**Kick-off: tool-free shielded CAT6A keystone jack**

Installers who wire offices and data rooms lose time on screened jacks that need a termination tool. We want a shielded Category 6A keystone jack that they can wire by hand. Plan for 500,000 a year at a middle price: buyers pay a little more than for a basic jack, but not a premium.

**It must fit**
- RJ45 plugs to IEC 60603-7-51: up to 11.79 x 6.6 mm, contacts at 1.02 mm pitch. The latch shoulders lie 5.89 mm behind the plug's front. On the latch side a nose 6.1 mm wide stands 2.34 mm ahead of that front.
- Keystone cut-outs of 14.8 x 19.3 mm in 1.5 mm sheet, with the standard 14.5 x 16 mm nose. The panel is earthed, and the jack must earth itself to it without a wire.
- Screened cable of 6.5 to 8 mm over the folded braid, with solid copper of AWG 24 to 23 and cores of 1.1 to 1.4 mm.

**Targets**
- At most 38 mm long, 16 mm wide and 24 mm high; at most 25 g.
- Wiring takes no tool and at most 80 N between finger and thumb. A miswired jack can be opened again.
- Near-end crosstalk to TIA Category 6A (34 dB at 500 MHz). For Europe we also want the 37 dB of ISO/IEC 11801.
- Power over Ethernet: 57 V and 0.5 A a contact. It withstands 1,000 V between contacts and 1,500 V to the screen.
- 750 matings, with at least 1 N on each contact.
- It takes a 30 N push on the plug, and a 50 N pull on a latched plug or on the cable.
- Indoors, -10 to +60 °C. Any plastic is rated V-0.

**Shop**
We have a connector maker's usual shop: stamping, moulding, die casting, machining, plating, assembly and electrical test. Suppliers cover circuit boards, springs, wire forms, turned parts, extrusions, fasteners, labels and packaging.

## Design

## What the hand, the plug and the cable ask

Eight wires must be cut into their contacts at once. I allow 25 N a wire, to be measured: 8 x 25 = 200 N. The hand may give only 80 N, so the jack needs leverage.

The plug needs two depths behind its catch: 5.89 mm for its body and 5.89 + 2.34 = 8.23 mm for its nose. A flat wall at the first depth would stop the nose and keep the plug from latching.

Sideways, the jack's own nose leaves (14.5 - 11.79) / 2 = 1.35 mm beside the largest plug for wall, spring and clearance.

Sizes below are in mm. y runs from the front face toward the cable, and z runs up from the middle of that face.

## Choices that set the layout

| Choice | Taken | Alternative | Why it loses |
|---|---|---|---|
| Shell | Cast metal | Folded 0.3 sheet over a moulded body | With 0.5 for a spring, 0.55 is left for the plastic wall, and the plug's catch would be plastic |
| Closing the wires | Two hinged wings with cams | Cap pushed on by thumb | 200 N against 80 |
| | | One wing | About 189 N, and it pushes the cap off centre |
| Circuit | Board across the plug's axis | Board lying flat behind the contacts | 14.3 to its front edge + 12.6 of board + 11.3 of cable grip = 38.2, over 38 |
| Plug contact to wire | Joined by a board | One long stamping for each path | Trimming crosstalk would mean new dies instead of new artwork |
| Braid grip | Sprung saddle | Fixed clamp | Sized for 8 mm cable, it leaves 1.5 free on a 6.5 mm one |

## Stopping the plug without stopping its nose

The catch is 1.85 behind the face. Two blocks cast in the body stop the plug's front at 7.9, which is 6.05 behind the catch and leaves 6.05 - 5.89 = 0.16 of play. The nose passes through a 6.5 gap between the blocks. Behind them the contact carrier's wall steps back to 10.25, giving the nose 8.4 against the 8.23 it needs. The blocks show about 9.6 mm² to the plug, so a 30 N push gives 30 / 9.6 = 3 MPa.

The port narrows from 12 x 7 at its mouth to 11.83 x 6.83 at the stop, which still passes a plug 11.79 wide.

## Turning a squeeze into 200 N

The wings turn on 1.6 pins at y 14.3, z ±7.05. Their R5 cams slide on the cap's R5 back and drive it the last 2.3. The wires meet the forks about 2 before home. There the cams touch the cap 9.9 behind the pivots at a slope of 37°, to which friction of 0.2 adds 11°. The cam's effective lever is 9.9 x tan 48° = 11, and fingers at y 26, pressing square to the wings, act 11.7 behind the pivots: 11.7 / 11 = 1.06 for each wing. The squeeze is 200 / (2 x 1.06) = 94 N. At home the lever falls to 3.05 + 0.2 x 8.9 = 4.8 and the ratio rises to 2.4. A straight pinch on the half-open wings has a lever of only about 9.8 and needs 200 / (2 x 9.8 / 11) = 112 N. Fingers placed further forward need more force.

Both are over 80 N, so the forks must stand at two heights and cut four wires at a time. A step over 2.3 - 2 = 0.3 starts the first cuts before the cams take hold, so the cap must be deeper and the cams must drive it further, on a flatter curve; the step has to be worked out and the squeeze measured.

Two cast fingers inside the upper wing hook 0.4 under lugs on the lower wing and hold both shut. The cams are drawn 0.04 into the cap, to load the pins in their holes. The hooks' 0.1 play gives back about 0.1 x 3.05 / (2 x 14.3) = 0.01, and casting tolerances may take the rest, so they have to be added up.

## Eight paths through one board

Plug contacts with roots 1.55 wide cannot stand in one row at 1.02 pitch, so alternate contacts go into two rows 2.4 apart. Same-row neighbours then stand 2.04 apart, with 0.49 between roots. The leaves taper to 0.46, which spreads the bending.

The wire forks have 0.35 slots for copper of 0.51 to 0.57. Each has a needle-eye tail 1.3 wide and 0.4 thick, which measures 1.35 over its corners in a 1.15 hole. It needs no solder.

The board has four layers. Two carry the tracks, and two form small capacitor plates that cancel the plug's crosstalk. The model has only the board's outline and holes; this artwork is still to be drawn.

## One screen from braid to panel

The path is braid, hood and saddle, wings, pivot pins, body, side springs, plug shell. Hood and saddle open from 5.8 to 8.8, which covers cables of 6.5 to 8. Two coil springs press the saddle on the braid. A bagged 2.5 mm cable tie round hood and saddle then takes the cable's pull.

In the panel, a fixed ledge takes the lower edge and a sprung latch the upper. The latch stays bent by 0.35 and so presses the plated body on the earthed sheet.

## Materials and processes at 500,000 a year

| Piece | Material | Process | What it asks of the shape |
|---|---|---|---|
| Body | Zinc, nickel plated | Die casting, four slides | Drafted cores, windows in line with the side slides |
| Upper wing | Zinc, nickel plated | Die casting, front and rear slides | Open channel, ears free to be pressed shut |
| Lower wing | Zinc, nickel plated | Two-part die casting | No undercut; lugs staked later |
| Shield saddle | Zinc, nickel plated | Two-part die casting | One straight pull |
| IDC housing with latch | Polycarbonate V-0 | Moulding, one slide | Opens along the forks |
| Wire cap | Polycarbonate V-0 | Two-part moulding | Lanes and pockets along the pull |
| Contact carrier, contact block | PBT, 30% glass, V-0 | Two-part moulding | Slots along the pull |
| Plug contacts, 4 high and 4 low | Phosphor bronze, gold plated | Progressive stamping | Bend radii of three thicknesses |
| Forks, 8 | Phosphor bronze, tin over nickel | Progressive stamping | Flat part; 0.35 slots in 0.4 strip need well-guided punches |
| Shield springs, 2 | 301 spring steel | Progressive stamping | Gentle bends |
| Saddle springs, 2 | 304 stainless | Bought, coiled | Bores that guide them |
| Board | FR4, 1.6 | Bought, four layers | Close hole tolerance for the forks |
| Wiring label | PET film | Bought, die-cut | Flat seat |

Zinc fills the wings' thin walls (sides 0.7, plate 0.9), which keeps the mass down. Polycarbonate goes where snap arms and the latch must bend. Glass-filled PBT goes where thin ribs must stay in place beside soldered contacts.

## Order of assembly

1. Push the shield springs into the body's grooves, where their barbs hold them.
2. Press the contacts into their block, a row at a time. Put the board on their tails and solder from its back.
3. Press in the forks. Add the housing, the label and the carrier.
4. Push this insert into the body until its barbs snap into the side windows. Add the cap.
5. Fit the saddle and its coils in the lower wing and stake two lugs over the saddle's foot.
6. Set the lower wing and then the upper on the body, and press their ears shut. Grooves 0.3 deep lead the pins in, so each ear need stand out only about 0.3 until then.
7. Test continuity, insulation and crosstalk. Bag with a cable tie.

## Check against the brief

| Target | Verdict |
|---|---|
| Plug fit | To be tested: nominally 0.16 play, but only 11.83 - 11.79 = 0.04 across the widest plug at the stop, and 10.25 - 7.9 - 2.34 = 0.01 ahead of its nose there |
| Cut-out, 1.5 sheet | To be tested: the 14.5 x 16 nose fits, but the 1.6 gap leaves only 0.1 for the tolerances of sheet, ledge and latch |
| Earth to panel | To be tested; latch force estimated at 5 N before the polycarbonate creeps |
| Cable 6.5 to 8, cores 1.1 to 1.4 | Cable met: opens 5.8 to 8.8. Cores to be tested: lanes are 1.5 wide, but their wedges narrow to 1.05, so a 1.4 core must squeeze by 0.35 |
| Copper AWG 24 to 23 | To be tested in the 0.35 slot |
| 38 x 16 x 24 | Met: 34.5 x 14.5 x 21.5 with the latch free |
| 25 g | Met: 19.5 g |
| No tool, 80 N | Missed by estimate: about 94 to 112 N with fingers on the rear of the grips |
| Can be opened again | To be tested: a fingernail or small screwdriver must lift both catch fingers, which bend as far as in closing; nothing springs the wings open |
| TIA crosstalk | To be tested; estimated margin under 1 dB |
| ISO/IEC 11801, 37 dB | Missed by estimate, by over 2 dB: a small flexible circuit must cancel crosstalk right at the plug contacts; its gain has to be worked out, and it adds cost |
| 57 V, 0.5 A, withstand voltages | To be tested |
| 750 matings, 1 N | To be tested; 1.1 N estimated with a low plug |
| 30 N push | To be tested: 3 MPa at the stops, but with 0.01 behind the nose the carrier may share the push |
| 50 N pulls on plug and cable | To be tested |
| -10 to +60 °C | To be tested |
| V-0 plastics | V-0 grades are chosen for the mouldings, but their rating must be confirmed at thin places such as 0.6 in the housing's floor and 0.32 in the carrier's ribs; to be tested for the label's PET film and the cable tie |
| Middle price | Not costed; parts, tools and assembly must be priced before release |

**Weak spots that stay open**
- The catch fingers are cast zinc, 0.75 thick and 13.9 long. With a rigid root, a 0.55 bend would give 3 x 85,000 x 0.75 x 0.55 / (2 x 13.9²) = 270 MPa, near the alloy's strength and over its yield of about 220. So the hooks reach only 0.4 under the lugs, for 270 x 0.4 / 0.55 = 196 MPa, and their hold must be tested. The root gives a little, but its corner raises the stress, so repeated closing must be tested. If the fingers crack or stay bent, steel springs must replace them.
- Each fork's press fit is its wire's only joint with the board, so hole size needs control.
- The capacitor plates will need trimming on first samples.

**Open points, not yet in the model that follows**
- Forks at two heights, with a deeper cap and longer, flatter cam drive: holds up release.
- The board's tracks and capacitor plates: holds up release.
- Circuit at the plug contacts: holds up only the European claim.

design.py (build123d, millimetres) builds the pieces and their assembly, and ends with product, the parts list, where each made piece names the folder of its shop programs. Its other words: bodies: what moves as one, the first standing still; joins: how the copies of a body hold; joints: a tree, each at 0 in the pose drawn; after: joints that move first; holds_by: the pair that keeps a setting, or hand, or load; flexible: thin and springy; stops: copies that meet at the end of a range; springs: their two ends; order: each copy with the way it comes from, and how far; show: about six seconds of the product at work; stands: false if it is held, hung or bolted down; mounted: what a wall, door or bench holds; set: formed after fitting; comes_out: pulls right out; part_of: the larger machine; limbs: a latch, tab or flap that bends as part of its piece; yearly: how many are made in a year; spec: the ratings, loads, sizes and flows of such a product; tools: tool points with their payload.

FILE: design.py
"""Shielded Category 6A keystone jack, tool-free. The origin is the middle of the front face; y runs toward the cable."""
from math import cos, radians, sin, tan

from build123d import *

DRAFT, CORE_DRAFT, PLAY, CORNER_R = 0.6, 1, 0.1, 0.3
SLOPE, CORE_SLOPE = tan(radians(DRAFT)), tan(radians(CORE_DRAFT))

# Body
HALF_W, HALF_H, EDGE_R = 7.25, 8, 0.5  # keystone face
PANEL_FRONT, PANEL_BACK, PANEL_HOLE, ROCK = 8.9, 10.5, 19.3, 15  # keystone cut-out in 1.5 sheet, and the angle at which the jack is hooked in
PORT_X, PORT_TOP, PORT_FLOOR, PORT_END = 6, 2.7, -4.3, 7.9  # RJ45, IEC 60603-7
NOTCH, SHOULDER = [(3.15, -6), (2.05, -7.15)], 1.85  # RJ45 latch notch: half width and floor of each step
NOSE_END, NOSE_TOP = SHOULDER + 8.4, PORT_FLOOR + 2.3  # RJ45: room for the plug's nose, which stands ahead of its front on the latch's side
SHELF, GROOVE_Y, LEAD_IN = 0.7, 1, 0.12
FIELDS, FIELD_DEPTH = [(-6.6, 6.6, 3.5, 7.4), (3.7, 6.6, -7.4, -4.9)], 0.08
NECK_X, NECK_END, SEAM_Y = 6.35, 16.3, 15.6
CHEEK_X, CHEEK_Y, CHEEK_END, TOP, HEEL = 5, 13.6, 17.9, 9.2, 9
LEDGE_X, LEDGE_Y, LEDGE_RAMP = 4.5, 6.7, 1.1
WINDOW_Y, WINDOW_END, WINDOW_Z = 12.4, 13.9, 2.3
ROOM_X, ROOM_Z, ROOM_MOUTH, GROOVE_X, FACE_WALL = 5.6, 7.2, 0.4, 6.5, 1.6

# Wings
PIVOT_Y, PIVOT_Z, EAR_ANGLE, EAR_ROOT = 14.3, 7.05, 41, 18.3
PIN_D, PIN_X, PIN_PLAY, RELIEF_X = 1.6, 5.75, 0.14, 5.6
PIN_GROOVE = 0.3  # leads each pin to its hole, so that the plated ears need little bending
WALL, PLATE, SCARF, BACK_R = 0.7, 0.9, 1.6, 1
EAR_R, WING_IN, WING_ROOF = TOP - PIVOT_Z, HALF_W - WALL, TOP - PLATE
UPPER_END, LOWER_START, LOWER_END = 29.9, 16.5, 27.9
GRIP_LENGTH, GRIP_DEPTH, GRIP_X, GRIP_FLARE = 10.2, 0.2, 5, 1.1
RIBS, RIB_PITCH, RIB_W, RIB_X, RIB_GROWTH = 5, 1.4, 0.65, 3.85, 0.2
LAP_W, LAP_H, LAP_Y = 0.35, 0.45, (18.6, 26.2)
CAM_X, CAM_Z, CAM_R, CAM_END, PINCH = 3.6, 1.3, 5, LOWER_END - PLATE / 2, 0.04
TONGUE_Y, TONGUE_Z = 28.4, -6.6
AJAR, OPEN = 1.9, 92  # degrees: the upper wing at rest on its hooks, and either wing on its stop
AJAR_POSE = Pos(0, PIVOT_Y, PIVOT_Z) * Rot(AJAR, 0, 0) * Pos(0, -PIVOT_Y, -PIVOT_Z)

# Catch: a sprung finger inside each tongue hooks under a lug of the lower wing
FINGER_X, FINGER_T, FINGER_KNEE, FINGER_END, FINGER_PRESS = (3.9, 5.7), 0.75, -3, -7, 1.8
HOOK_Y, HOOK_Z, HOOK_NOSE, LUG_END, LUG_H = 28.45, -5.6, 0.2, 28.85, 1.3
THROAT, LUG_Z = UPPER_END - FINGER_T, HOOK_Z + PLAY

# Cable saddles
CABLE_R, TAIL_END, LIP = 4.6, 34.5, 0.8
HOOD_X, HOOD_FLAT, HOOD_Z, BAR, ARCH_Z, ARCH_R = 3.2, 2.3, 5.4, 1.5, 5.7, 4.5
TAB_X, TAB_END, TAB_Z = 1.35, 33.4, 7.5
TROUGH_X, TROUGH_TOP, TROUGH_LOW, TROUGH_WALL, TROUGH_LIP = 3.4, -0.1, -1.2, 0.9, 0.5
FOOT_X, FOOT_NECK, FOOT_Y, FOOT_END, FOOT_TOP = 5.3, 3.6, 25.5, 26.7, -0.6
SLOT_X, STAKE = FOOT_X + 1.5 * PLAY, 0.6
SADDLE_TRAVEL = 3  # hood and saddle open from 5.8 to 8.8, for cables of 6 to 8.5
COIL_D, COIL_WIRE, COIL_L, COIL_X = 2, 0.25, 6.6, 2.1
COIL_PLACES = [(x, (FOOT_Y + FOOT_END) / 2, -WING_ROOF) for x in (COIL_X, -COIL_X)]

# Contacts, carrier, board and forks
PITCH, CONTACT_W = 1.02, 0.46  # RJ45, IEC 60603-7
CONTACT_T, ROOT_W, TAPER_Y, BEND_R, HIGH_ROW, LOW_ROW = 0.3, 1.55, 8.3, 0.9, 0.4, -2
BOARD_X, BOARD_Z, BOARD_Y, BOARD_T, LEAD, CONTACT_HOLE, IDC_HOLE = 4.7, 6.3, 14.3, 1.6, 0.35, 0.7, 1.15
BLOCK_X, BLOCK_T, BLOCK_RIM, BLOCK_GRIP = 4.9, 1, 0.95, 0.05
INSERT_X, INSERT_Z, CARRIER_WALL, CHANNEL_Z, BOARD_SEAT = ROOM_X - PLAY / 2, ROOM_Z - PLAY / 2, 0.9, 3.1, 0.45
CANOPY_X, CANOPY_Z, CANOPY_WALL, COMB_SLOT, COMB_Z = 4.9, 6.95, 0.95, 0.7, (1.4, 3.2)
IDC_ROWS, IDC_PITCH = (5.15, 3.8), 2.3
IDC_T, IDC_W, IDC_TIP_W, IDC_L, IDC_TAPER, IDC_SLOT, IDC_SLOT_L, IDC_MOUTH = 0.4, 2.8, 1.7, 5.6, (1.5, 3.7), 0.35, 4.3, 0.8
EYE_W, EYE_NECK, EYE_L, EYE_SLOT, IDC_TAIL, IDC_HEEL = 1.3, 1, 2, 0.4, 2.6, 0.8
BLOCK_Y, BOARD_BACK = BOARD_Y - BLOCK_T, BOARD_Y + BOARD_T
CONTACT_END = BOARD_BACK + LEAD
CONTACT_XS = [(pin - 3.5) * PITCH for pin in range(8)]
CONTACT_PLACES = [(x, (HIGH_ROW, LOW_ROW)[pin % 2]) for pin, x in enumerate(CONTACT_XS)]
# From the tail forward, each a straight, then a bend and its inside radius: up, over a knee, down to the crown and up again as a lead-in
ROOT_L, NOSE = CONTACT_END - BLOCK_Y + PLAY / 2, [(1, -20, BEND_R), (2.2, 0, 0)]
CONTACT_STEPS = {HIGH_ROW: [(ROOT_L, -70, BEND_R), (1.4, 95, BEND_R), (4.25, -40, BEND_R), *NOSE],
                 LOW_ROW: [(ROOT_L, -45, BEND_R), (4.8, 70, BEND_R), (1.5, -40, BEND_R), *NOSE]}
IDC_PLACES = [((k - 1.5) * IDC_PITCH, way * IDC_ROWS[k % 2]) for way in (1, -1) for k in range(4)]

# Shield springs
STRIP_T, STRIP_W, STRIP_Z, STRIP_SLOT, STRIP_SLOT_Y = 0.1, 2.9, -0.8, 1, (2.5, 6.5)
STRIP_END, STRIP_BARB, KEEPER_X = 12.2, 0.26, 6
STRIP_STEPS = [(1.7, 5.5, 1), (6.1, -19, 1), (2.45, 0, 0)]
STRIP_X = GROOVE_X - (NECK_END - STRIP_END) * CORE_SLOPE

# IDC housing with the mounting latch
FLOOR_Y, FLOOR_T, FLOOR_X, FLOOR_Z = 16.35, 1.1, 6.3, 8.1
FLOOR_TOP, BARB_Y = FLOOR_Y + FLOOR_T, WINDOW_END - PLAY / 2
GUARD_END, GUARD_T, POST_X, POST_Z, BARB_X = 18.7, 1.1, 5.2, (3.6, 6.5), 6.76
TOWER_END, KEY = 19.3, 0.7
ARM_X, ARM_Z, RELIEF_DEPTH, RELIEF_REACH = 5.3, WINDOW_Z - PLAY, 0.5, 1.2
LATCH_X, LATCH_GAP_X, LATCH_TIP, LATCH_NOSE, LATCH_KNEE = 4.9, 2.35, 6.1, 7.3, 13.8
LATCH_TOP, LATCH_ROOT, LATCH_PRESS, LATCH_PRELOAD = 12.3, 9.8, 11.3, 0.35
PANEL_TOP = PANEL_HOLE - HALF_H
LATCH_SEAT = PANEL_TOP + LATCH_PRELOAD
LATCH_UNDER = [(FLOOR_Y, 9.25), (LATCH_KNEE, 9.3), (PANEL_BACK, 9.95), (LATCH_TIP, 10)]
LATCH_OVER = [(LATCH_TIP, 10.3), (LATCH_NOSE, PANEL_TOP), (PANEL_BACK, PANEL_TOP), (LATCH_KNEE, 10.4), (FLOOR_TOP, 10.35, 1.2)]
LABEL = (9.6, 4.6, 0.1)

# Wire cap
CAP_Z, CAP_Y, CAP_BACK, CAP_BEVEL, CAP_FLAT, CAP_R, CAP_BODY_X, CAP_BODY_Z = 7.1, 21.2, 23.2, 0.75, 4, 5, POST_X - PLAY / 2, 6.45
CAP_HOLE_R, CAP_MOUTH_Z, CAP_THROAT_Z, CAP_WINDOW_X, CAP_WINDOW_Z = 4.6, 3.5, 2.5, 0.75, (5.3, 6.4)
CAP_NOTCH, CAP_NOTCH_Y, ARROW_X, ARROW_Z, ARROW_L, ARROW_W = 2.4, 19.4, -5.5, 3.8, 1.4, 0.9
WIRE_SLOT, WIRE_GRIP, WIRE_LEAD, WIRE_SEAT = 1.5, 1.05, 0.6, 20.8  # for cores of 1.1 to 1.45
TEETH_Y, LANE_Y, FORK_POCKET, CAP_STROKE = 19.5, 20, (2.1, 0.7, 2.2), 2.3


def across(y):
    """The plane at y, with x and z as its axes; it looks toward the front."""
    return Plane.XZ.offset(-y)


def side(x):
    return Plane.YZ.offset(x)


def level(z):
    return Plane.XY.offset(z)


def rect(u0, u1, v0, v1, *radius):
    return [(u, v, *radius) for u, v in ((u0, v0), (u1, v0), (u1, v1), (u0, v1))]


def both_sides(half):
    """The points of a symmetric outline, from those of its right half."""
    return half + [(-p[0], *p[1:]) for p in reversed(half)]


def outline(points):
    """A polygon; a third number rounds that corner."""
    with BuildSketch() as sketch:
        Polygon(*[p[:2] for p in points], align=None)
        for u, v, radius in [p for p in points if len(p) == 3]:
            fillet(sketch.vertices().sort_by_distance((u, v, 0))[0], radius)
    return sketch.sketch


def prism(plane, points, depth, angle=0):
    """An outline extruded from a plane, narrowing by a draft angle."""
    with BuildPart() as solid:
        extrude(outline(points), depth, dir=(0, 0, 1))
        if angle:
            draft(solid.faces().sort_by(Axis.Z)[1:-1], Plane.XY, angle if depth > 0 else -angle)
    return plane * solid.part


def cable_round(z, radius, start, end):
    """A cylinder along the cable."""
    with BuildPart() as solid:
        with BuildSketch(across(end)):
            with Locations((0, z)):
                Circle(radius)
        extrude(amount=end - start)
    return solid.part


def bent_line(start, heading, steps, thickness):
    """The centre line of a strip: each step is a straight, then a bend to the left (+) or right (-)."""
    with BuildLine() as line:
        for length, angle, radius in steps:
            straight = PolarLine(start, length, heading)
            if angle:
                start, heading = JernArc(straight @ 1, straight % 1, radius + thickness / 2, angle) @ 1, heading + angle
    return line.wire()


def ear_slant(y, radius):
    """The point at y on the slanted edge that touches a circle about the pivot."""
    return y, PIVOT_Z - radius / cos(radians(EAR_ANGLE)) - (y - PIVOT_Y) * tan(radians(EAR_ANGLE))


def port_room():
    """The room of the plug and the two steps of its latch notch, each with a lead-in."""
    with BuildPart() as room:
        for x, floor, depth in (PORT_X, PORT_FLOOR, PORT_END), (*NOTCH[0], SHOULDER), (*NOTCH[1], SHOULDER):
            add(prism(across(0), rect(-x, x, floor, PORT_TOP), -depth, DRAFT))
            add(prism(across(0), rect(-x - LEAD_IN, x + LEAD_IN, floor - LEAD_IN, PORT_TOP + LEAD_IN), -2 * LEAD_IN, 45))
    return room.part


def insert_room():
    """What is cored from behind: rooms for the insert, the contacts and the plug's tab, grooves for barbs and springs."""
    rail_x, shelf_z, canopy_x, groove_z = NOTCH[0][0] + 2.5 * PLAY, PORT_FLOOR - SHELF + 2 * PLAY, CANOPY_X + 3 * PLAY, STRIP_W / 2 + 3 * PLAY
    rooms = [
        (rect(-ROOM_X, ROOM_X, -ROOM_Z, ROOM_Z, CORNER_R), NOSE_END),
        # Below this room a block stays on each shelf: the two stop the plug's front and seat the carrier, and the nose passes between them
        (both_sides([(ROOM_X, STRIP_Z - groove_z), (ROOM_X, ROOM_Z, CORNER_R)]), PORT_END),
        (both_sides([(canopy_x, 0), (canopy_x, ROOM_Z)]), FACE_WALL),
        (both_sides([(rail_x, 0), (rail_x, shelf_z), (ROOM_X, shelf_z), (ROOM_X, -ROOM_Z, CORNER_R)]), SHOULDER),
        (rect(-GROOVE_X, GROOVE_X, -WINDOW_Z - 3 * PLAY, WINDOW_Z + 3 * PLAY), WINDOW_Y),
        (rect(-GROOVE_X, GROOVE_X, STRIP_Z - groove_z, STRIP_Z + groove_z), GROOVE_Y),
    ]
    with BuildPart() as room:
        for points, end in rooms:
            add(prism(across(NECK_END), points, NECK_END - end, CORE_DRAFT))
        # Chamfer that leads the insert in and keeps the metal away from the outer forks
        add(prism(across(NECK_END), rect(-ROOM_X - ROOM_MOUTH, ROOM_X + ROOM_MOUTH, CORNER_R - ROOM_Z, ROOM_Z - CORNER_R), 2 * ROOM_MOUTH, 45))
    return room.part


def make_body():
    radius = EAR_R + PLAY
    nose, cheek_under = PIVOT_Y - radius, FLOOR_Z + PLAY
    with BuildPart() as body:
        with BuildSketch(across(0)):
            RectangleRounded(2 * HALF_W, 2 * HALF_H, EDGE_R)
        extrude(amount=-SEAM_Y)
        fillet(body.faces().sort_by(Axis.Y)[0].edges(), CORNER_R)
        # Neck, with a pocket for each ear, a cheek beside the latch and a heel below
        add(prism(across(SEAM_Y), rect(0, NECK_X, -HALF_H, HALF_H), SEAM_Y - NECK_END))
        ear = [(nose, TOP), (*ear_slant(nose, radius), radius), ear_slant(SEAM_Y, radius), (SEAM_Y, TOP)]
        pocket = add(prism(side(NECK_X), ear, 1), mode=Mode.SUBTRACT)
        mirror(pocket, Plane.XY, mode=Mode.SUBTRACT)
        cheek = [(WINDOW_Y, HALF_H), (CHEEK_Y, TOP, 0.5), (CHEEK_END, TOP, 0.4), (CHEEK_END, cheek_under), (NECK_END, cheek_under), (NECK_END, HALF_H)]
        add(prism(side(CHEEK_X), cheek, NECK_X - CHEEK_X))
        add(prism(side(0), [(WINDOW_Y, -HALF_H), (CHEEK_Y, -HEEL), (NECK_END, -HEEL, 0.95), (NECK_END, -HALF_H)], NECK_X))
        add(prism(side(HALF_W), rect(WINDOW_Y, WINDOW_END, -WINDOW_Z, WINDOW_Z), -1), mode=Mode.SUBTRACT)
        # Pivot holes, set forward so that the pins bear on their backs
        hole_y, hole_r = PIVOT_Y - PIN_PLAY / 2, (PIN_D + PIN_PLAY) / 2
        with BuildSketch(side(NECK_X)):
            with Locations((hole_y, PIVOT_Z), (hole_y, -PIVOT_Z)):
                Circle(hole_r)
        extrude(amount=-1, mode=Mode.SUBTRACT)
        for way in 1, -1:
            add(prism(side(NECK_X), rect(hole_y - hole_r, hole_y + hole_r, way * PIVOT_Z, way * TOP), -PIN_GROOVE), mode=Mode.SUBTRACT)
        # Fixed ledge and back stop for the panel's lower edge; the stop is sloped, so that the jack can rock in
        add(prism(side(0), [(LEDGE_Y, -HALF_H), (LEDGE_Y + LEDGE_RAMP, -TOP, 0.8), (PANEL_FRONT, -TOP), (PANEL_FRONT, -HALF_H)], LEDGE_X))
        flare = (TOP - HALF_H) * tan(radians(ROCK))
        add(prism(side(0), [(PANEL_BACK, -HALF_H), (PANEL_BACK + flare, -TOP), (CHEEK_Y, -TOP), (CHEEK_Y, -HALF_H)], LEDGE_X))
        split(bisect_by=Plane.YZ)
        mirror(about=Plane.YZ)
        add([insert_room(), port_room()], mode=Mode.SUBTRACT)
        for field in FIELDS:
            add(prism(across(0), rect(*field), -FIELD_DEPTH), mode=Mode.SUBTRACT)
    return body.part


def wing_channel(start, end, rim):
    """What both wings share, drawn as the upper one: plate, sides, rear wall, ears with pins, cams and grip."""
    nose = (PIVOT_Y - EAR_R / tan(radians(EAR_ANGLE / 2)), TOP, EAR_R)
    ear_x = WING_IN - PIVOT_Z * CORE_SLOPE
    with BuildPart() as wing:
        add(prism(level(0), rect(-HALF_W, HALF_W, 0, end), TOP, DRAFT))
        fillet(wing.faces().sort_by(Axis.Z)[-1].edges().sort_by(Axis.Y)[-1], BACK_R)
        fillet([e for e in wing.edges() if e.center().X > WING_IN and e.center().Z > 1 and e.center().Y > 1], 0.35)
        profile = [nose, ear_slant(SEAM_Y, EAR_R), (SEAM_Y + 3 * SLOPE, 0), *rim, (end + 1, TOP)]
        add(prism(side(0), profile, 2 * HALF_W), mode=Mode.INTERSECT)
        with BuildPart(mode=Mode.SUBTRACT) as hollow:
            add(prism(level(0), rect(-WING_IN, WING_IN, 0, end - PLATE), WING_ROOF, CORE_DRAFT))
            fillet(hollow.faces().sort_by(Axis.Z)[-1].edges(), CORNER_R)
        # The plate stops short of the ears, which stand free of it
        add(prism(level(PIVOT_Z + 3), rect(RELIEF_X, ear_x + 3 * SLOPE, 0, EAR_ROOT), -3, DRAFT), mode=Mode.SUBTRACT)
        add(prism(level(PIVOT_Z + 3), rect(-1, RELIEF_X + PLAY, 0, start), -3, DRAFT), mode=Mode.SUBTRACT)
        # Pivot pin; the ear is pressed shut once it stands over its hole
        with BuildSketch(side(PIN_X)):
            with Locations((PIVOT_Y, PIVOT_Z)):
                Circle(PIN_D / 2)
        extrude(amount=WING_IN - PIN_X)
        # Cam that drives the wire cap home and stays pressed on it, which loads the pins for the shield's path
        with BuildPart() as cam:
            add(prism(level(WING_ROOF), rect(CAM_X, HALF_W - 0.4, PIVOT_Y, CAM_END), CAM_Z - WING_ROOF, CORE_DRAFT))
            top, foot = [(CAP_BACK - PINCH + (CAP_FLAT - z) * CORE_SLOPE, z) for z in (TOP, CAP_FLAT - CAM_R)]
            add(prism(side(0), [top, (*foot, CAM_R), (TAIL_END, foot[1]), (TAIL_END, TOP)], HALF_W), mode=Mode.INTERSECT)
            fillet(cam.faces().sort_by(Axis.Z)[0].edges().sort_by(Axis.Y)[0], 0.8)
        mirror(about=Plane.YZ)
        # Sunk grip with its ribs
        first, last_x = end - GRIP_LENGTH + RIB_PITCH / 2, RIB_X + RIBS * RIB_GROWTH
        with BuildSketch(level(TOP - GRIP_DEPTH)):
            add(outline(both_sides([(GRIP_X, end - GRIP_LENGTH, 0.6), (GRIP_X + GRIP_FLARE, end)])))
            for k in range(RIBS):
                with Locations((0, first + k * RIB_PITCH + RIB_W / 2)):
                    Rectangle(2 * (RIB_X + k * RIB_GROWTH), RIB_W, mode=Mode.SUBTRACT)
            add(outline(both_sides([(last_x, first + RIBS * RIB_PITCH), (last_x + RIB_GROWTH, end)])), mode=Mode.SUBTRACT)
        extrude(amount=1, mode=Mode.SUBTRACT)
    return wing.part


def cable_room():
    """The cable's way into the upper wing, open below."""
    radius = CABLE_R + 2 * PLAY
    return cable_round(-2 * PLAY, radius, CAP_BACK - 1, TAIL_END) + prism(level(-2 * PLAY), rect(-radius, radius, CAP_BACK - 1, TAIL_END), -TOP)

def make_upper_wing():
    lean = -TONGUE_Z * SLOPE
    with BuildPart() as wing:
        add(wing_channel(EAR_ROOT, UPPER_END, [(UPPER_END + 1, 0)]))
        # Recess for the lower wing's lip, open toward the front
        add(prism(level(0), rect(WING_IN - 0.3, WING_IN + LAP_W + PLAY / 2, PIVOT_Y, LAP_Y[1] + 0.5), LAP_H + PLAY / 2, CORE_DRAFT), mode=Mode.SUBTRACT)
        # Catch tongue
        back = [(UPPER_END - lean, TONGUE_Z, 0.6), (UPPER_END, 0)]
        with BuildPart() as tongue:
            add(prism(side(WING_IN), [(TONGUE_Y - SCARF, 0), (TONGUE_Y, PLAY - SCARF), (TONGUE_Y + lean, TONGUE_Z, 0.6), *back], WALL))
            add(prism(across(UPPER_END), [(0, 0), (0, TONGUE_Z), (HALF_W - lean, TONGUE_Z), (HALF_W, 0)], 5), mode=Mode.INTERSECT)
        # Finger that hangs from the plate in a gap of the rear wall; a nail behind its tip frees the hook
        root = HOOK_Y - WING_ROOF * SLOPE
        add(prism(level(0), rect(HOOD_X + PLAY, WING_IN, HOOK_Y - 0.5, TAIL_END), WING_ROOF, CORE_DRAFT), mode=Mode.SUBTRACT)
        add(prism(level(WING_ROOF), rect(*FINGER_X, root + FINGER_T, TAIL_END), PLATE), mode=Mode.SUBTRACT)
        hook = [(THROAT, HOOK_Z), (HOOK_Y, HOOK_Z), (HOOK_Y, HOOK_Z - HOOK_NOSE), (THROAT, TONGUE_Z), (THROAT, FINGER_END)]
        back = [(UPPER_END - lean, FINGER_END, CORNER_R), (UPPER_END, FINGER_KNEE), (HOOK_Y + FINGER_T, 0), (root + FINGER_T, WING_ROOF)]
        front = [(root - CORNER_R, WING_ROOF), (root, WING_ROOF - CORNER_R), (HOOK_Y, 0), (THROAT, FINGER_KNEE)]
        add(prism(side(FINGER_X[0]), front + hook + back, FINGER_X[1] - FINGER_X[0]))
        # Hood, side bar and end arch, with a window for the cable tie between them
        add(prism(across(TAIL_END - 0.2), both_sides([(HOOD_X + PLAY, 0), (HOOD_X, HOOD_Z - 1), (HOOD_FLAT, HOOD_Z)]), TAIL_END - UPPER_END))
        add(prism(level(0), rect(WING_IN, HALF_W, UPPER_END - PLATE, TAIL_END), BAR, DRAFT))
        with BuildPart() as arch:
            add(prism(level(0), rect(-HALF_W, HALF_W, TAIL_END - LIP, TAIL_END), ARCH_Z, DRAFT))
            shape = [(HALF_W + PLAY, 0), (HALF_W + PLAY, ARCH_Z, ARCH_R), (HOOD_FLAT + 0.2, ARCH_Z), (HOOD_FLAT, HOOD_Z)]
            add(prism(across(TAIL_END), both_sides(shape), LIP), mode=Mode.INTERSECT)
        split(bisect_by=Plane.YZ)
        mirror(about=Plane.YZ)
        # Tab that keeps the tie on the hood
        add(prism(level(TAB_Z), both_sides([(TAB_X, UPPER_END - PLATE / 2), (TAB_X, TAB_END, 0.7)]), LIP, DRAFT))
        add(cable_room(), mode=Mode.SUBTRACT)
    return wing.part


def trough_round(extra, start, end):
    """A cylinder about the cable that lies in the shield saddle."""
    return cable_round(TROUGH_LOW + CABLE_R, CABLE_R + extra, start, end)


def saddle_stop():
    """The lug that is staked over the saddle's slot."""
    return prism(level(FOOT_TOP), rect(SLOT_X - STAKE, SLOT_X + STAKE, FOOT_Y + PLAY, FOOT_END - PLAY), STAKE)


def coil_rooms(height):
    """The bores of the saddle's springs"""
    with BuildPart() as rooms:
        with Locations(COIL_PLACES):
            Cylinder(COIL_D / 2 + PLAY, height, align=(Align.CENTER, Align.CENTER, Align.MIN))
    return rooms.part


def make_lower_wing():
    guide_x, guide_y = SLOT_X + STAKE + PLAY, FOOT_Y - 2 * PLAY - PLATE
    with BuildPart() as wing:
        add(Rot(0, 180, 0) * wing_channel(LOWER_START, LOWER_END, [(LOWER_END - SCARF, 0), (LOWER_END + 1, SCARF + 1)]))
        # Lip that laps the seam between the wings
        add(prism(level(0), rect(WING_IN, WING_IN + LAP_W, *LAP_Y), LAP_H, CORE_DRAFT))
        # Guide wall and rear wall, with the saddle's slot between them and a seat for its trough
        add(prism(level(-WING_ROOF), rect(-guide_x, guide_x, guide_y, CAM_END), WING_ROOF + FOOT_TOP, CORE_DRAFT))
        add(prism(level(0), rect(-SLOT_X, SLOT_X, FOOT_Y - 1.5 * PLAY, FOOT_END + 1.5 * PLAY), -WING_ROOF, DRAFT), mode=Mode.SUBTRACT)
        add([cable_round(0, CABLE_R, CAP_BACK - 1, LOWER_END), coil_rooms(WING_ROOF)], mode=Mode.SUBTRACT)
        with BuildPart(mode=Mode.SUBTRACT) as seat:
            add(Pos(0, 0, -SADDLE_TRAVEL) * trough_round(TROUGH_WALL + PLAY, FOOT_END, LOWER_END))
            add(prism(level(0), rect(-FOOT_NECK, FOOT_NECK, FOOT_Y, TAIL_END), -TOP, CORE_DRAFT), mode=Mode.INTERSECT)
        add(saddle_stop())
        # Lug for the upper wing's hook
        lug = [(CAM_END, LUG_Z), (LUG_END, LUG_Z), (LUG_END, LUG_Z + LUG_H / 2), (CAM_END, LUG_Z + 2 * LUG_H)]
        add(prism(side(CABLE_R), lug, FINGER_X[1] + 2 * PLAY - CABLE_R))
        split(bisect_by=Plane.YZ)
        mirror(about=Plane.YZ)
    return wing.part


def make_shield_saddle():
    lip_x = TROUGH_X + TROUGH_LIP
    with BuildPart() as saddle:
        add(trough_round(TROUGH_WALL, FOOT_Y, TAIL_END))
        add(prism(level(TROUGH_TOP), rect(-TROUGH_X, TROUGH_X, FOOT_Y, TAIL_END), -3, DRAFT), mode=Mode.INTERSECT)
        # Lip that keeps the cable tie on
        with BuildPart() as lip:
            add(trough_round(TROUGH_WALL + TROUGH_LIP, FOOT_Y, TAIL_END))
            add(prism(level(TROUGH_TOP), rect(-lip_x, lip_x, TAIL_END - LIP, TAIL_END), -3, DRAFT), mode=Mode.INTERSECT)
        # Foot that slides in the lower wing, lifted against the cable's braid by two springs
        with BuildPart() as foot:
            add(prism(level(TROUGH_TOP), rect(-FOOT_X, FOOT_X, FOOT_Y, FOOT_END), SADDLE_TRAVEL - WING_ROOF - TROUGH_TOP, DRAFT))
            shape = both_sides([(FOOT_NECK, TROUGH_TOP), (FOOT_NECK, FOOT_TOP), (FOOT_X, FOOT_TOP), (FOOT_X, -TOP)])
            add(prism(across(FOOT_END), shape, 2), mode=Mode.INTERSECT)
        add([trough_round(0, FOOT_Y, TAIL_END), coil_rooms(COIL_L)], mode=Mode.SUBTRACT)
    return saddle.part


def make_saddle_spring():
    with BuildPart() as spring:
        with BuildSketch():
            Circle(COIL_D / 2)
            Circle(COIL_D / 2 - COIL_WIRE, mode=Mode.SUBTRACT)
        extrude(amount=COIL_L)
    return spring.part


def fork_slots():
    """Slots that steady the forks and follow their taper, each with a funnel"""
    wide, half_t = IDC_W / 2 + PLAY, IDC_T / 2 + PLAY
    plan = both_sides([(wide, FLOOR_Y), (wide - PLAY / 4, BOARD_BACK + IDC_TAPER[0]), (FORK_POCKET[0] / 2, TOWER_END)])
    with BuildPart() as slots:
        with Locations([(x, 0, z) for x, z in IDC_PLACES]):
            add(prism(level(-half_t), plan, 2 * half_t))
            add(prism(across(FLOOR_Y), rect(-wide, wide, -half_t - 0.2, half_t + 0.2), -0.5, 25))
    return slots.part


def arm_reliefs():
    """The floor is thinned round the root of each snap arm, and bends with it"""
    relief = prism(across(FLOOR_Y), rect(ARM_X - RELIEF_REACH, HALF_W, -ARM_Z - 0.7, ARM_Z + 0.7), -RELIEF_DEPTH)
    return [relief, mirror(relief, Plane.YZ)]


def make_idc_housing():
    arm_tip, root_y = WINDOW_Y + PLAY, FLOOR_Y + RELIEF_DEPTH
    with BuildPart() as housing:
        add(prism(across(FLOOR_Y), rect(-FLOOR_X, FLOOR_X, -FLOOR_Z, FLOOR_Z), -FLOOR_T))
        # Guard wall for the wires' ends with its rib, and the tower round a row of forks
        add(prism(across(FLOOR_TOP), rect(-FLOOR_X, FLOOR_X, FLOOR_Z - GUARD_T, FLOOR_Z), FLOOR_TOP - GUARD_END, DRAFT))
        add(prism(across(FLOOR_TOP), rect(IDC_PITCH - 0.5, IDC_PITCH + 0.5, IDC_ROWS[0], FLOOR_Z - 0.3), FLOOR_TOP - GUARD_END, DRAFT))
        add(prism(across(FLOOR_TOP), rect(-CAP_BODY_X, CAP_BODY_X, CAP_THROAT_Z, CAP_BODY_Z), FLOOR_TOP - TOWER_END, DRAFT))
        # Ledge that presses the board home
        add(prism(across(FLOOR_Y), rect(PLAY - BOARD_X, BOARD_X - PLAY, BOARD_Z - BOARD_SEAT, BOARD_Z - PLAY / 2), FLOOR_Y - BOARD_BACK))
        # Arm with the barb that snaps into the body's window
        add(arm_reliefs(), mode=Mode.SUBTRACT)
        with BuildPart() as arm:
            barb = [(FLOOR_X - PLAY, arm_tip), (BARB_X, BARB_Y - 0.2), (BARB_X, BARB_Y), (FLOOR_X, BARB_Y)]
            root = [(FLOOR_X, FLOOR_TOP), (ARM_X - 1, root_y), (ARM_X, root_y, CORNER_R)]
            add(prism(level(0), [*root, (ARM_X + 5 * SLOPE, arm_tip), *barb], ARM_Z))
            add(prism(across(FLOOR_TOP), rect(0, HALF_W, -ARM_Z, ARM_Z), FLOOR_TOP - WINDOW_Y, DRAFT), mode=Mode.INTERSECT)
        split(bisect_by=Plane.XY)
        mirror(about=Plane.XY)
        # Mounting latch: a sprung arm with a shoulder on each side of the panel; its seat presses the body on the panel's lower edge
        root = [(FLOOR_TOP, FLOOR_Z), (FLOOR_Y, FLOOR_Z), (*LATCH_UNDER[0], CORNER_R)]
        add(prism(side(0), [*root, *LATCH_UNDER[1:], *LATCH_OVER], LATCH_X))
        ramp = [LATCH_OVER[0], (PANEL_FRONT - 0.4, LATCH_TOP, 0.3), (PANEL_FRONT - 0.05, LATCH_TOP, 0.15), (PANEL_FRONT, LATCH_SEAT)]
        stop = [(PANEL_BACK, LATCH_SEAT), (PANEL_BACK + 0.05, LATCH_TOP, 0.15), (PANEL_BACK + 0.5, LATCH_TOP, 0.3), (PANEL_BACK + 1.6, PANEL_TOP - 0.6)]
        with BuildPart() as shoulders:
            add(prism(side(0), ramp + stop, LATCH_X))
            slant = [(LATCH_GAP_X - 0.9, LATCH_ROOT), (LATCH_GAP_X + 0.3, LATCH_TOP), (LATCH_X, LATCH_TOP, 0.2), (LATCH_X, LATCH_ROOT)]
            add(prism(across(FLOOR_Y), slant, FLOOR_Y), mode=Mode.INTERSECT)
        split(bisect_by=Plane.YZ)
        mirror(about=Plane.YZ)
        # Posts that guide the cap, tied to the towers; they stand further apart on one side, so that it goes on one way only
        for way, key in (1, 0), (-1, KEY):
            for x, end in (POST_X, CAP_Y - PLAY), (POST_X - 1, TOWER_END):
                post = rect(way * x, way * FLOOR_X, POST_Z[0] + key, POST_Z[1])
                mirror(add(prism(across(FLOOR_TOP), post, FLOOR_TOP - end, DRAFT)), Plane.XY)
        add(fork_slots(), mode=Mode.SUBTRACT)
    return housing.part


def cap_hole():
    """The cable's hole, whose flats close in to stop the jacket."""
    with BuildPart() as hole:
        with BuildSketch(across(CAP_BACK)):
            Circle(CAP_HOLE_R)
        extrude(amount=CAP_BACK - FLOOR_TOP)
        draft(hole.faces().filter_by(GeomType.CYLINDER), across(CAP_BACK), CORE_DRAFT)
        funnel = both_sides([(CAP_MOUTH_Z, CAP_BACK), (CAP_THROAT_Z, CAP_Y - PLAY), (CAP_THROAT_Z - PLAY, FLOOR_TOP)])
        add(prism(side(-FLOOR_X), [(y, z) for z, y in funnel], 2 * FLOOR_X), mode=Mode.INTERSECT)
    return hole.part


def fork_pockets():
    """Room in the cap for the forks' tines"""
    with BuildPart() as pockets:
        with BuildSketch(across(TEETH_Y)):
            with Locations(IDC_PLACES):
                Rectangle(*FORK_POCKET[:2])
        extrude(amount=-FORK_POCKET[2], taper=DRAFT)
    return pockets.part


def wire_slot(width, mouth_y, lead):
    """The outline of a wire's slot, with its lead-in"""
    return both_sides([(WIRE_SLOT / 2 + PLAY, mouth_y), (width / 2 + PLAY / 10, mouth_y + lead), (width / 2, WIRE_SEAT, width / 2 - PLAY)])


def make_wire_cap():
    guide_z, rib_z, neck = POST_Z[0] - PLAY / 2, IDC_ROWS[0] + FORK_POCKET[1] / 2, ARROW_X + ARROW_L / 2
    with BuildPart() as cap:
        # Back plate, rounded for the wings' cams and bevelled at its sides
        add(prism(level(0), both_sides([(FLOOR_X, CAP_Y), (FLOOR_X, CAP_BACK - CAP_BEVEL), (FLOOR_X - CAP_BEVEL, CAP_BACK)]), CAP_Z))
        add(prism(side(-FLOOR_X), [(0, 0), (CAP_BACK, 0), (CAP_BACK, CAP_FLAT + CAP_R, CAP_R), (0, CAP_FLAT + CAP_R)], 2 * FLOOR_X), mode=Mode.INTERSECT)
        add(prism(across(CAP_BACK), rect(-CAP_WINDOW_X, CAP_WINDOW_X, *CAP_WINDOW_Z), CAP_BACK - CAP_Y, DRAFT), mode=Mode.SUBTRACT)
        # Sunk arrow that points to the keyed side
        arrow = [(0, ARROW_X), *both_sides([(ARROW_W / 2, neck), (ARROW_W / 5, neck), (ARROW_W / 5, ARROW_X + ARROW_L)])]
        add(prism(across(CAP_BACK), [(x, ARROW_Z + z) for z, x in arrow], FIELD_DEPTH + PLAY / 2), mode=Mode.SUBTRACT)
        # Block, with a notched guide at each side that runs between the housing's posts; the wider one is the key
        right = [(FLOOR_X, -1), (FLOOR_X, guide_z), (CAP_BODY_X, guide_z), (CAP_BODY_X, CAP_BODY_Z)]
        left = [(-CAP_BODY_X, CAP_BODY_Z), (-CAP_BODY_X, guide_z + KEY), (-FLOOR_X, guide_z + KEY), (-FLOOR_X, -1)]
        add(prism(across(CAP_Y), right + left, CAP_Y - FLOOR_TOP, DRAFT))
        add(prism(across(FLOOR_TOP), rect(-HALF_W, HALF_W, -CAP_NOTCH, CAP_NOTCH), FLOOR_TOP - CAP_NOTCH_Y, DRAFT), mode=Mode.SUBTRACT)
        # Four lanes that back the wires; each ends in a narrower wedge that holds its core while the cap is turned over
        add(prism(across(FLOOR_TOP), rect(-POST_X, POST_X, -1, CAP_Z), FLOOR_TOP - TEETH_Y, DRAFT), mode=Mode.SUBTRACT)
        add(prism(across(TEETH_Y), rect(-POST_X, POST_X, -1, rib_z), TEETH_Y - LANE_Y), mode=Mode.SUBTRACT)
        with Locations([(x, 0, 0) for x, _ in IDC_PLACES[:4]]):
            add(prism(level(0), wire_slot(WIRE_SLOT, LANE_Y, PLAY), rib_z), mode=Mode.SUBTRACT)
            add(prism(level(rib_z), wire_slot(WIRE_GRIP, TEETH_Y, WIRE_LEAD), 1), mode=Mode.SUBTRACT)
        split(bisect_by=Plane.XY)
        mirror(about=Plane.XY)
        add([cap_hole(), fork_pockets()], mode=Mode.SUBTRACT)
    return cap.part


def nose_step(wall):
    """The step by which the carrier's wall goes round the plug's nose and the body's stops"""
    return prism(across(PORT_END), rect(-HALF_W, HALF_W, -HALF_H, NOSE_TOP + wall), PORT_END - NOSE_END - wall, DRAFT)


def carrier_room():
    """The hollow of the contact carrier: a stepped seat for the board between two channels"""
    x, z, depth = BOARD_X + PLAY / 2, BOARD_Z + PLAY / 2, NECK_END - PORT_END - CARRIER_WALL
    with BuildPart() as room:
        add(prism(across(BOARD_Y), rect(-x, x, -z, z), BOARD_Y - NECK_END, -DRAFT))
        for half_x, half_z in (BOARD_X - BOARD_SEAT + PLAY, BOARD_Z - BOARD_SEAT), (HALF_W, CHANNEL_Z):
            add(prism(across(NECK_END), rect(-half_x, half_x, -half_z, half_z), depth, DRAFT))
        add(nose_step(CARRIER_WALL), mode=Mode.SUBTRACT)
    return room.part


def make_contact_carrier():
    """Its wall shuts the port and combs the contacts; its channels seat the board and part its copper from the metal"""
    back, inner_x, inner_z, lowest = PORT_END + CARRIER_WALL, CANOPY_X - CANOPY_WALL + PLAY, CANOPY_Z - CANOPY_WALL, PORT_TOP + PLAY
    with BuildPart() as carrier:
        add(prism(across(NECK_END), rect(-INSERT_X, INSERT_X, -INSERT_Z, INSERT_Z, CORNER_R), NECK_END - PORT_END, CORE_DRAFT))
        add([carrier_room(), nose_step(0)], mode=Mode.SUBTRACT)
        # Keepers that shut the shield springs in their grooves
        add(prism(across(back), rect(-KEEPER_X, KEEPER_X, NOSE_TOP + CARRIER_WALL, STRIP_Z + STRIP_W / 2), CARRIER_WALL, DRAFT))
        # Canopy between the contacts and the metal
        canopy = both_sides([(inner_x, inner_z), (inner_x, lowest), (CANOPY_X, lowest), (CANOPY_X, CANOPY_Z)])
        add(prism(across(PORT_END), canopy, PORT_END - FACE_WALL - 2 * PLAY, DRAFT))
        with BuildSketch(across(back)):
            with Locations([(x, sum(COMB_Z) / 2) for x in CONTACT_XS]):
                Rectangle(COMB_SLOT, COMB_Z[1] - COMB_Z[0])
        extrude(amount=CARRIER_WALL, mode=Mode.SUBTRACT)
    return carrier.part


def make_contact_block():
    """The contacts' roots are pressed into it, a row at a time"""
    with BuildPart() as block:
        with BuildSketch(across(BOARD_Y)):
            add(outline(rect(-BLOCK_X, BLOCK_X, LOW_ROW - BLOCK_RIM, HIGH_ROW + BLOCK_RIM, CORNER_R)))
            with Locations(CONTACT_PLACES):
                Rectangle(ROOT_W - BLOCK_GRIP, CONTACT_T, mode=Mode.SUBTRACT)
        extrude(amount=BLOCK_T)
    return block.part


def contact_line(row):
    return bent_line((CONTACT_END, row), 180, CONTACT_STEPS[row], CONTACT_T)


def plug_contact(row):
    """A leaf that tapers from its root, so that it bends evenly; the plug's blade lifts its crown"""
    narrow, wide = CONTACT_W / 2, ROOT_W / 2
    plan = [(narrow, CONTACT_END), (narrow, BOARD_Y), (wide, BOARD_Y), (wide, BLOCK_Y), (narrow, TAPER_Y), (narrow, 0)]
    with BuildPart() as contact:
        with BuildSketch(across(CONTACT_END)):
            with Locations((0, row)):
                Rectangle(2 * ROOT_W, CONTACT_T)
        sweep(path=side(0) * contact_line(row))
        add(prism(level(-HALF_H), both_sides(plan), 2 * HALF_H), mode=Mode.INTERSECT)
    return contact.part


def make_high_contact():
    return plug_contact(HIGH_ROW)

def make_low_contact():
    return plug_contact(LOW_ROW)


def idc_outline():
    """The right half of a fork: its tail and tapered flank, then its point, the mouth that cuts the insulation and the slot that grips the copper."""
    neck, root, edge, slot = EYE_NECK / 2, IDC_W / 2, IDC_TIP_W / 2, IDC_SLOT / 2
    tail = [(0.25, -IDC_TAIL), (neck, -EYE_L), (EYE_W / 2, -EYE_L / 2, 0.5), (neck, 0)]
    flank = [(neck + 0.3, 0), (root, IDC_HEEL), (root, IDC_TAPER[0]), (edge, IDC_TAPER[1]), (edge, IDC_L - IDC_MOUTH / 2)]
    return tail + flank, [(edge - 0.15, IDC_L), (edge - 0.35, IDC_L), (slot, IDC_L - IDC_MOUTH, 0.5), (slot, IDC_L - IDC_SLOT_L, 0.15)]


def make_idc():
    """Its tail is a needle's eye, drawn as stamped: the solid ends pass the board's hole, which squeezes the two bowed legs"""
    flank, mouth = idc_outline()
    with BuildPart() as idc:
        with BuildSketch():
            add(outline(both_sides(flank + mouth)))
            with Locations((0, -EYE_L / 2)):
                SlotOverall(EYE_L, EYE_SLOT, rotation=90, mode=Mode.SUBTRACT)
        extrude(amount=IDC_T)
    return idc.part


def strip_edge(end):
    """One edge of a shield spring, with the barb that bites the side of the body's groove and holds it until the insert is in."""
    edge = STRIP_W / 2
    return [(0, edge), (0.3, edge), (0.3, edge + STRIP_BARB), (0.6, edge + STRIP_BARB), (1.3, edge), (end, edge)]


def make_shield_spring():
    """It lies on z = 0, with its barbs near x = 0 and its slotted bow, which wipes the plug's shell, toward +x."""
    edge = strip_edge(STRIP_END)
    with BuildPart() as spring:
        with BuildSketch(side(0)):
            with Locations((0, STRIP_T / 2)):
                Rectangle(2 * STRIP_W, STRIP_T)
        sweep(path=Plane.XZ * bent_line((0, STRIP_T / 2), 0, STRIP_STEPS, STRIP_T))
        with BuildSketch():
            add(outline(edge + [(x, -y) for x, y in reversed(edge)]))
            with Locations((STRIP_END - sum(STRIP_SLOT_Y) / 2, 0)):
                SlotOverall(STRIP_SLOT_Y[1] - STRIP_SLOT_Y[0], STRIP_SLOT, mode=Mode.SUBTRACT)
        extrude(amount=1, both=True, mode=Mode.INTERSECT)
    return spring.part


def make_board():
    with BuildPart() as board:
        with BuildSketch():
            Rectangle(2 * BOARD_X, 2 * BOARD_Z)
            for places, hole in (CONTACT_PLACES, CONTACT_HOLE), (IDC_PLACES, IDC_HOLE):
                with Locations(places):
                    Circle(hole / 2, mode=Mode.SUBTRACT)
        extrude(amount=BOARD_T)
    return board.part


def make_wiring_label():
    with BuildPart() as label:
        with BuildSketch():
            RectangleRounded(*LABEL[:2], 0.5)
        extrude(amount=LABEL[2])
    return label.part


if __name__ == "__main__":
    jack = Pos(0, 0, TOP)
    grooves = [Plane((way * STRIP_X, STRIP_END, STRIP_Z), x_dir=(0, -1, 0), z_dir=(-way, 0, 0)).location * Rot(0, -CORE_DRAFT, 0) for way in (1, -1)]
    high, low, idc, spring, coil = make_high_contact(), make_low_contact(), make_idc(), make_shield_spring(), make_saddle_spring()
    assembly = Compound(children=[
        jack * make_body(),  # Body-1
        jack * AJAR_POSE * make_upper_wing(),  # Upper wing-1
        jack * make_lower_wing(),  # Lower wing-1
        jack * make_shield_saddle(),  # Shield saddle-1
        jack * make_idc_housing(),  # IDC housing-1
        jack * make_wire_cap(),  # Wire cap-1
        jack * make_contact_carrier(),  # Contact carrier-1
        jack * make_contact_block(),  # Contact block-1
        jack * across(BOARD_BACK).location * make_board(),  # Board-1
        jack * across(FLOOR_TOP + LABEL[2]).location * make_wiring_label(),  # Wiring label-1
        *[jack * Pos(x, 0, 0) * high for x in CONTACT_XS[0::2]],  # High contact
        *[jack * Pos(x, 0, 0) * low for x in CONTACT_XS[1::2]],  # Low contact
        *[jack * Pos(x, BOARD_BACK, z - IDC_T / 2) * idc for x, z in IDC_PLACES],  # IDC
        *[jack * groove * spring for groove in grooves],  # Shield spring
        *[jack * Pos(place) * coil for place in COIL_PLACES],  # Saddle spring
    ])

IDCS = [f"IDC-{k}" for k in range(1, 9)]
CONTACTS = [f"{row} contact-{k}" for row in ("High", "Low") for k in range(1, 5)]
STRIPS, COILS, CATCH = ["Shield spring-1", "Shield spring-2"], ["Saddle spring-1", "Saddle spring-2"], ["Lower wing-1", "Upper wing-1"]
CAST = {"material": "zinc", "finish": "nickel"}
WHITE = {"material": "PC V0", "finish": "white plastic"}
GREY = {"material": "PBT-GF30 V0", "finish": "dark grey plastic"}
GOLD = {"material": "phosphor bronze", "finish": "gold", "flexible": True}
PRESSED, REST = {"right catch": FINGER_PRESS, "left catch": FINGER_PRESS}, {"right catch": 0, "left catch": 0}
FINGER_ROOT = list((Pos(0, 0, TOP) * AJAR_POSE * Pos(0, HOOK_Y + FINGER_T / 2, WING_ROOF)).position)

product = {
    "name": "Shielded Category 6A keystone jack",
    "yearly": 500000,
    "pieces": {
        "Body": {"folder": "body", **CAST},
        "Upper wing": {"folder": "upper_wing", **CAST, "set": True},
        "Lower wing": {"folder": "lower_wing", **CAST, "set": True},
        "Shield saddle": {"folder": "shield_saddle", **CAST},
        "IDC housing": {"folder": "idc_housing", **WHITE},
        "Wire cap": {"folder": "wire_cap", **WHITE},
        "Contact carrier": {"folder": "contact_carrier", **GREY},
        "Contact block": {"folder": "contact_block", **GREY},
        "Board": {"folder": "board", "material": "FR4", "finish": "green"},
        "Wiring label": {"folder": "wiring_label", "material": "PET", "finish": "white plastic"},
        "High contact": {"folder": "high_contact", **GOLD},
        "Low contact": {"folder": "low_contact", **GOLD},
        "IDC": {"folder": "idc", "material": "phosphor bronze", "finish": "tin"},
        "Shield spring": {"folder": "shield_spring", "material": "stainless spring steel 301", "finish": "stainless steel", "flexible": True},
        "Saddle spring": {"folder": "saddle_spring", "material": "stainless steel 304", "finish": "stainless steel"},
    },
    "bodies": {"jack": ["Body-1"], "upper": ["Upper wing-1"], "lower": ["Lower wing-1", *COILS], "saddle": ["Shield saddle-1"], "cap": ["Wire cap-1"]},
    "joins": [["IDC housing-1", "Body-1", "snap"], ["Wiring label-1", "IDC housing-1", "glue"],
              *[[contact, "Contact block-1", "press"] for contact in CONTACTS], *[[contact, "Board-1", "solder"] for contact in CONTACTS],
              *[[idc, "Board-1", "press"] for idc in IDCS]],
    "joints": [
        {"name": "upper wing", "type": "hinge", "on": "jack", "moves": "upper", "at": [0, PIVOT_Y, TOP + PIVOT_Z], "axis": [1, 0, 0], "range": [-AJAR, OPEN - AJAR],
         "after": PRESSED, "holds_by": CATCH},
        # The wings may move together; the lower one only must not close behind a shut upper one
        {"name": "lower wing", "type": "hinge", "on": "jack", "moves": "lower", "at": [0, PIVOT_Y, TOP - PIVOT_Z], "axis": [-1, 0, 0], "range": [0, OPEN],
         "after": {"upper wing": OPEN - AJAR}, "holds_by": CATCH},
        # The cable presses the saddle down against its springs; the installer's tie, which then takes the cable's pull, is left out
        {"name": "saddle", "type": "slide", "on": "lower", "moves": "saddle", "at": [0, FOOT_Y, TOP + FOOT_TOP], "axis": [0, 0, -1], "range": [0, SADDLE_TRAVEL]},
        # A hand starts the cap; the wings' cams drive it the last CAP_STROKE and keep it home
        {"name": "cap", "type": "slide", "on": "jack", "moves": "cap", "at": [0, CAP_Y, TOP], "axis": [0, 1, 0], "range": [0, 8], "comes_out": True,
         "after": {"upper wing": OPEN - AJAR, "lower wing": OPEN}},
    ],
    "limbs": [
        {"name": "latch", "of": "IDC housing-1", "box": [[-CHEEK_X, LATCH_TIP - 1, HEEL], [CHEEK_X, FLOOR_Y - 0.4, LATCH_TOP + 1]],
         "at": [0, FLOOR_Y, TOP + LATCH_ROOT], "axis": [1, 0, 0], "range": [0, LATCH_PRESS]},
        # The lugs bend the fingers back as the wings close; a nail or small screwdriver lifts them only to open
        *[{"name": f"{name} catch", "of": "Upper wing-1", "at": FINGER_ROOT, "axis": [1, 0, 0], "range": [0, FINGER_PRESS],
           "box": [[x - PLAY, HOOK_Y - 2 * PLAY, -TOP], [x + FINGER_X[1] - FINGER_X[0] + PLAY, UPPER_END + PLAY, WING_ROOF - 0.4]]}
          for name, x in (("right", FINGER_X[0]), ("left", -FINGER_X[1]))],
    ],
    "springs": [{"copy": coil, "from": ["lower", [x, y, TOP + z]], "to": ["saddle", [x, y, TOP + z + COIL_L]]} for coil, (x, y, z) in zip(COILS, COIL_PLACES)],
    "stops": [
        {"joint": "upper wing", "at": -AJAR, "between": ["Upper wing-1", "Lower wing-1"]},
        {"joint": "upper wing", "at": OPEN - AJAR, "between": ["Upper wing-1", "Body-1"]},
        {"joint": "lower wing", "at": 0, "between": ["Lower wing-1", "Body-1"]},
        {"joint": "lower wing", "at": OPEN, "between": ["Lower wing-1", "Body-1"]},
        {"joint": "saddle", "at": 0, "between": ["Shield saddle-1", "Lower wing-1"]},
        {"joint": "saddle", "at": SADDLE_TRAVEL, "between": ["Shield saddle-1", "Lower wing-1"]},
        {"joint": "cap", "at": 0, "between": ["Wire cap-1", "IDC housing-1"]},
        {"joint": "latch", "at": LATCH_PRESS, "between": ["latch", "Body-1"]},
    ],
    "order": [
        {"put": ["Body-1"]},
        {"put": STRIPS, "from": [0, 1, 0], "travel": 16},
        {"group": "insert", "steps": [
            {"put": ["Contact block-1"]},
            {"put": CONTACTS[:4], "from": [0, -1, 0], "travel": 3.5},
            {"put": CONTACTS[4:], "from": [0, -1, 0], "travel": 3.5},
            # The contacts are soldered from the board's bare back; the forks need no solder
            {"put": ["Board-1"], "from": [0, 1, 0], "travel": 4},
            {"put": IDCS, "from": [0, 1, 0], "travel": 4},
            {"put": ["IDC housing-1"], "from": [0, 1, 0], "travel": 16},
            {"put": ["Wiring label-1"], "from": [0, 1, 0], "travel": 6},
            {"put": ["Contact carrier-1"], "from": [0, -1, 0], "travel": 14},
        ]},
        {"put": ["@insert"], "from": [0, 1, 0], "travel": 20},
        {"put": ["Wire cap-1"], "from": [0, 1, 0], "travel": 8},
        {"group": "lower half", "steps": [
            {"put": ["Shield saddle-1"]},
            {"put": COILS, "from": [0, 0, -1], "travel": 6},
            {"put": ["Lower wing-1"], "from": [0, 0, -1], "travel": 10},
        ]},
        {"put": ["@lower half"], "from": [0, 0, -1], "travel": 12},
        {"put": ["Upper wing-1"], "from": [0, 0, 1], "travel": 20},
    ],
    "show": [
        {"move": {"upper wing": OPEN - AJAR, "lower wing": OPEN}, "seconds": 1.2},
        {"move": {"cap": 8}, "seconds": 0.6},
        {"move": {"cap": CAP_STROKE}, "seconds": 0.6},
        {"move": {"upper wing": 27 - AJAR, "lower wing": 27}, "seconds": 0.8},
        {"move": {"upper wing": 15 - AJAR, "lower wing": 15, "cap": 0.9}, "seconds": 0.6},
        {"move": {"upper wing": 5 - AJAR, "lower wing": 5, "cap": 0.2}, "seconds": 0.4},
        {"move": {"upper wing": -AJAR, "lower wing": 0, "cap": 0, "saddle": SADDLE_TRAVEL / 2, **PRESSED}, "seconds": 0.5},
        {"move": REST, "seconds": 0.2},
        {"move": {"latch": LATCH_PRESS}, "seconds": 0.4},
        {"move": {"latch": 0}, "seconds": 0.4},
    ],
    "stands": False,
    "mounted": ["Body-1"],
    "part_of": "patch panel",
    "spec": {
        "mates": [["Body-1", "RJ45 jack"], ["Body-1", "keystone jack"]],
        # With the latch pressed the jack is rocked off its fixed ledge, then pulled
        "swap": {"pull": [0, 1, 0], "grip": "Upper wing-1", "release": "latch", "tools": False},
        "amps": {"High contact-1": 0.5, "Low contact-1": 0.5, "IDC-1": 0.5},
        "size": [34.5, 14.5, 21], "grams": 19.5, "volts": 57, "watts": 0.1,
    },
}
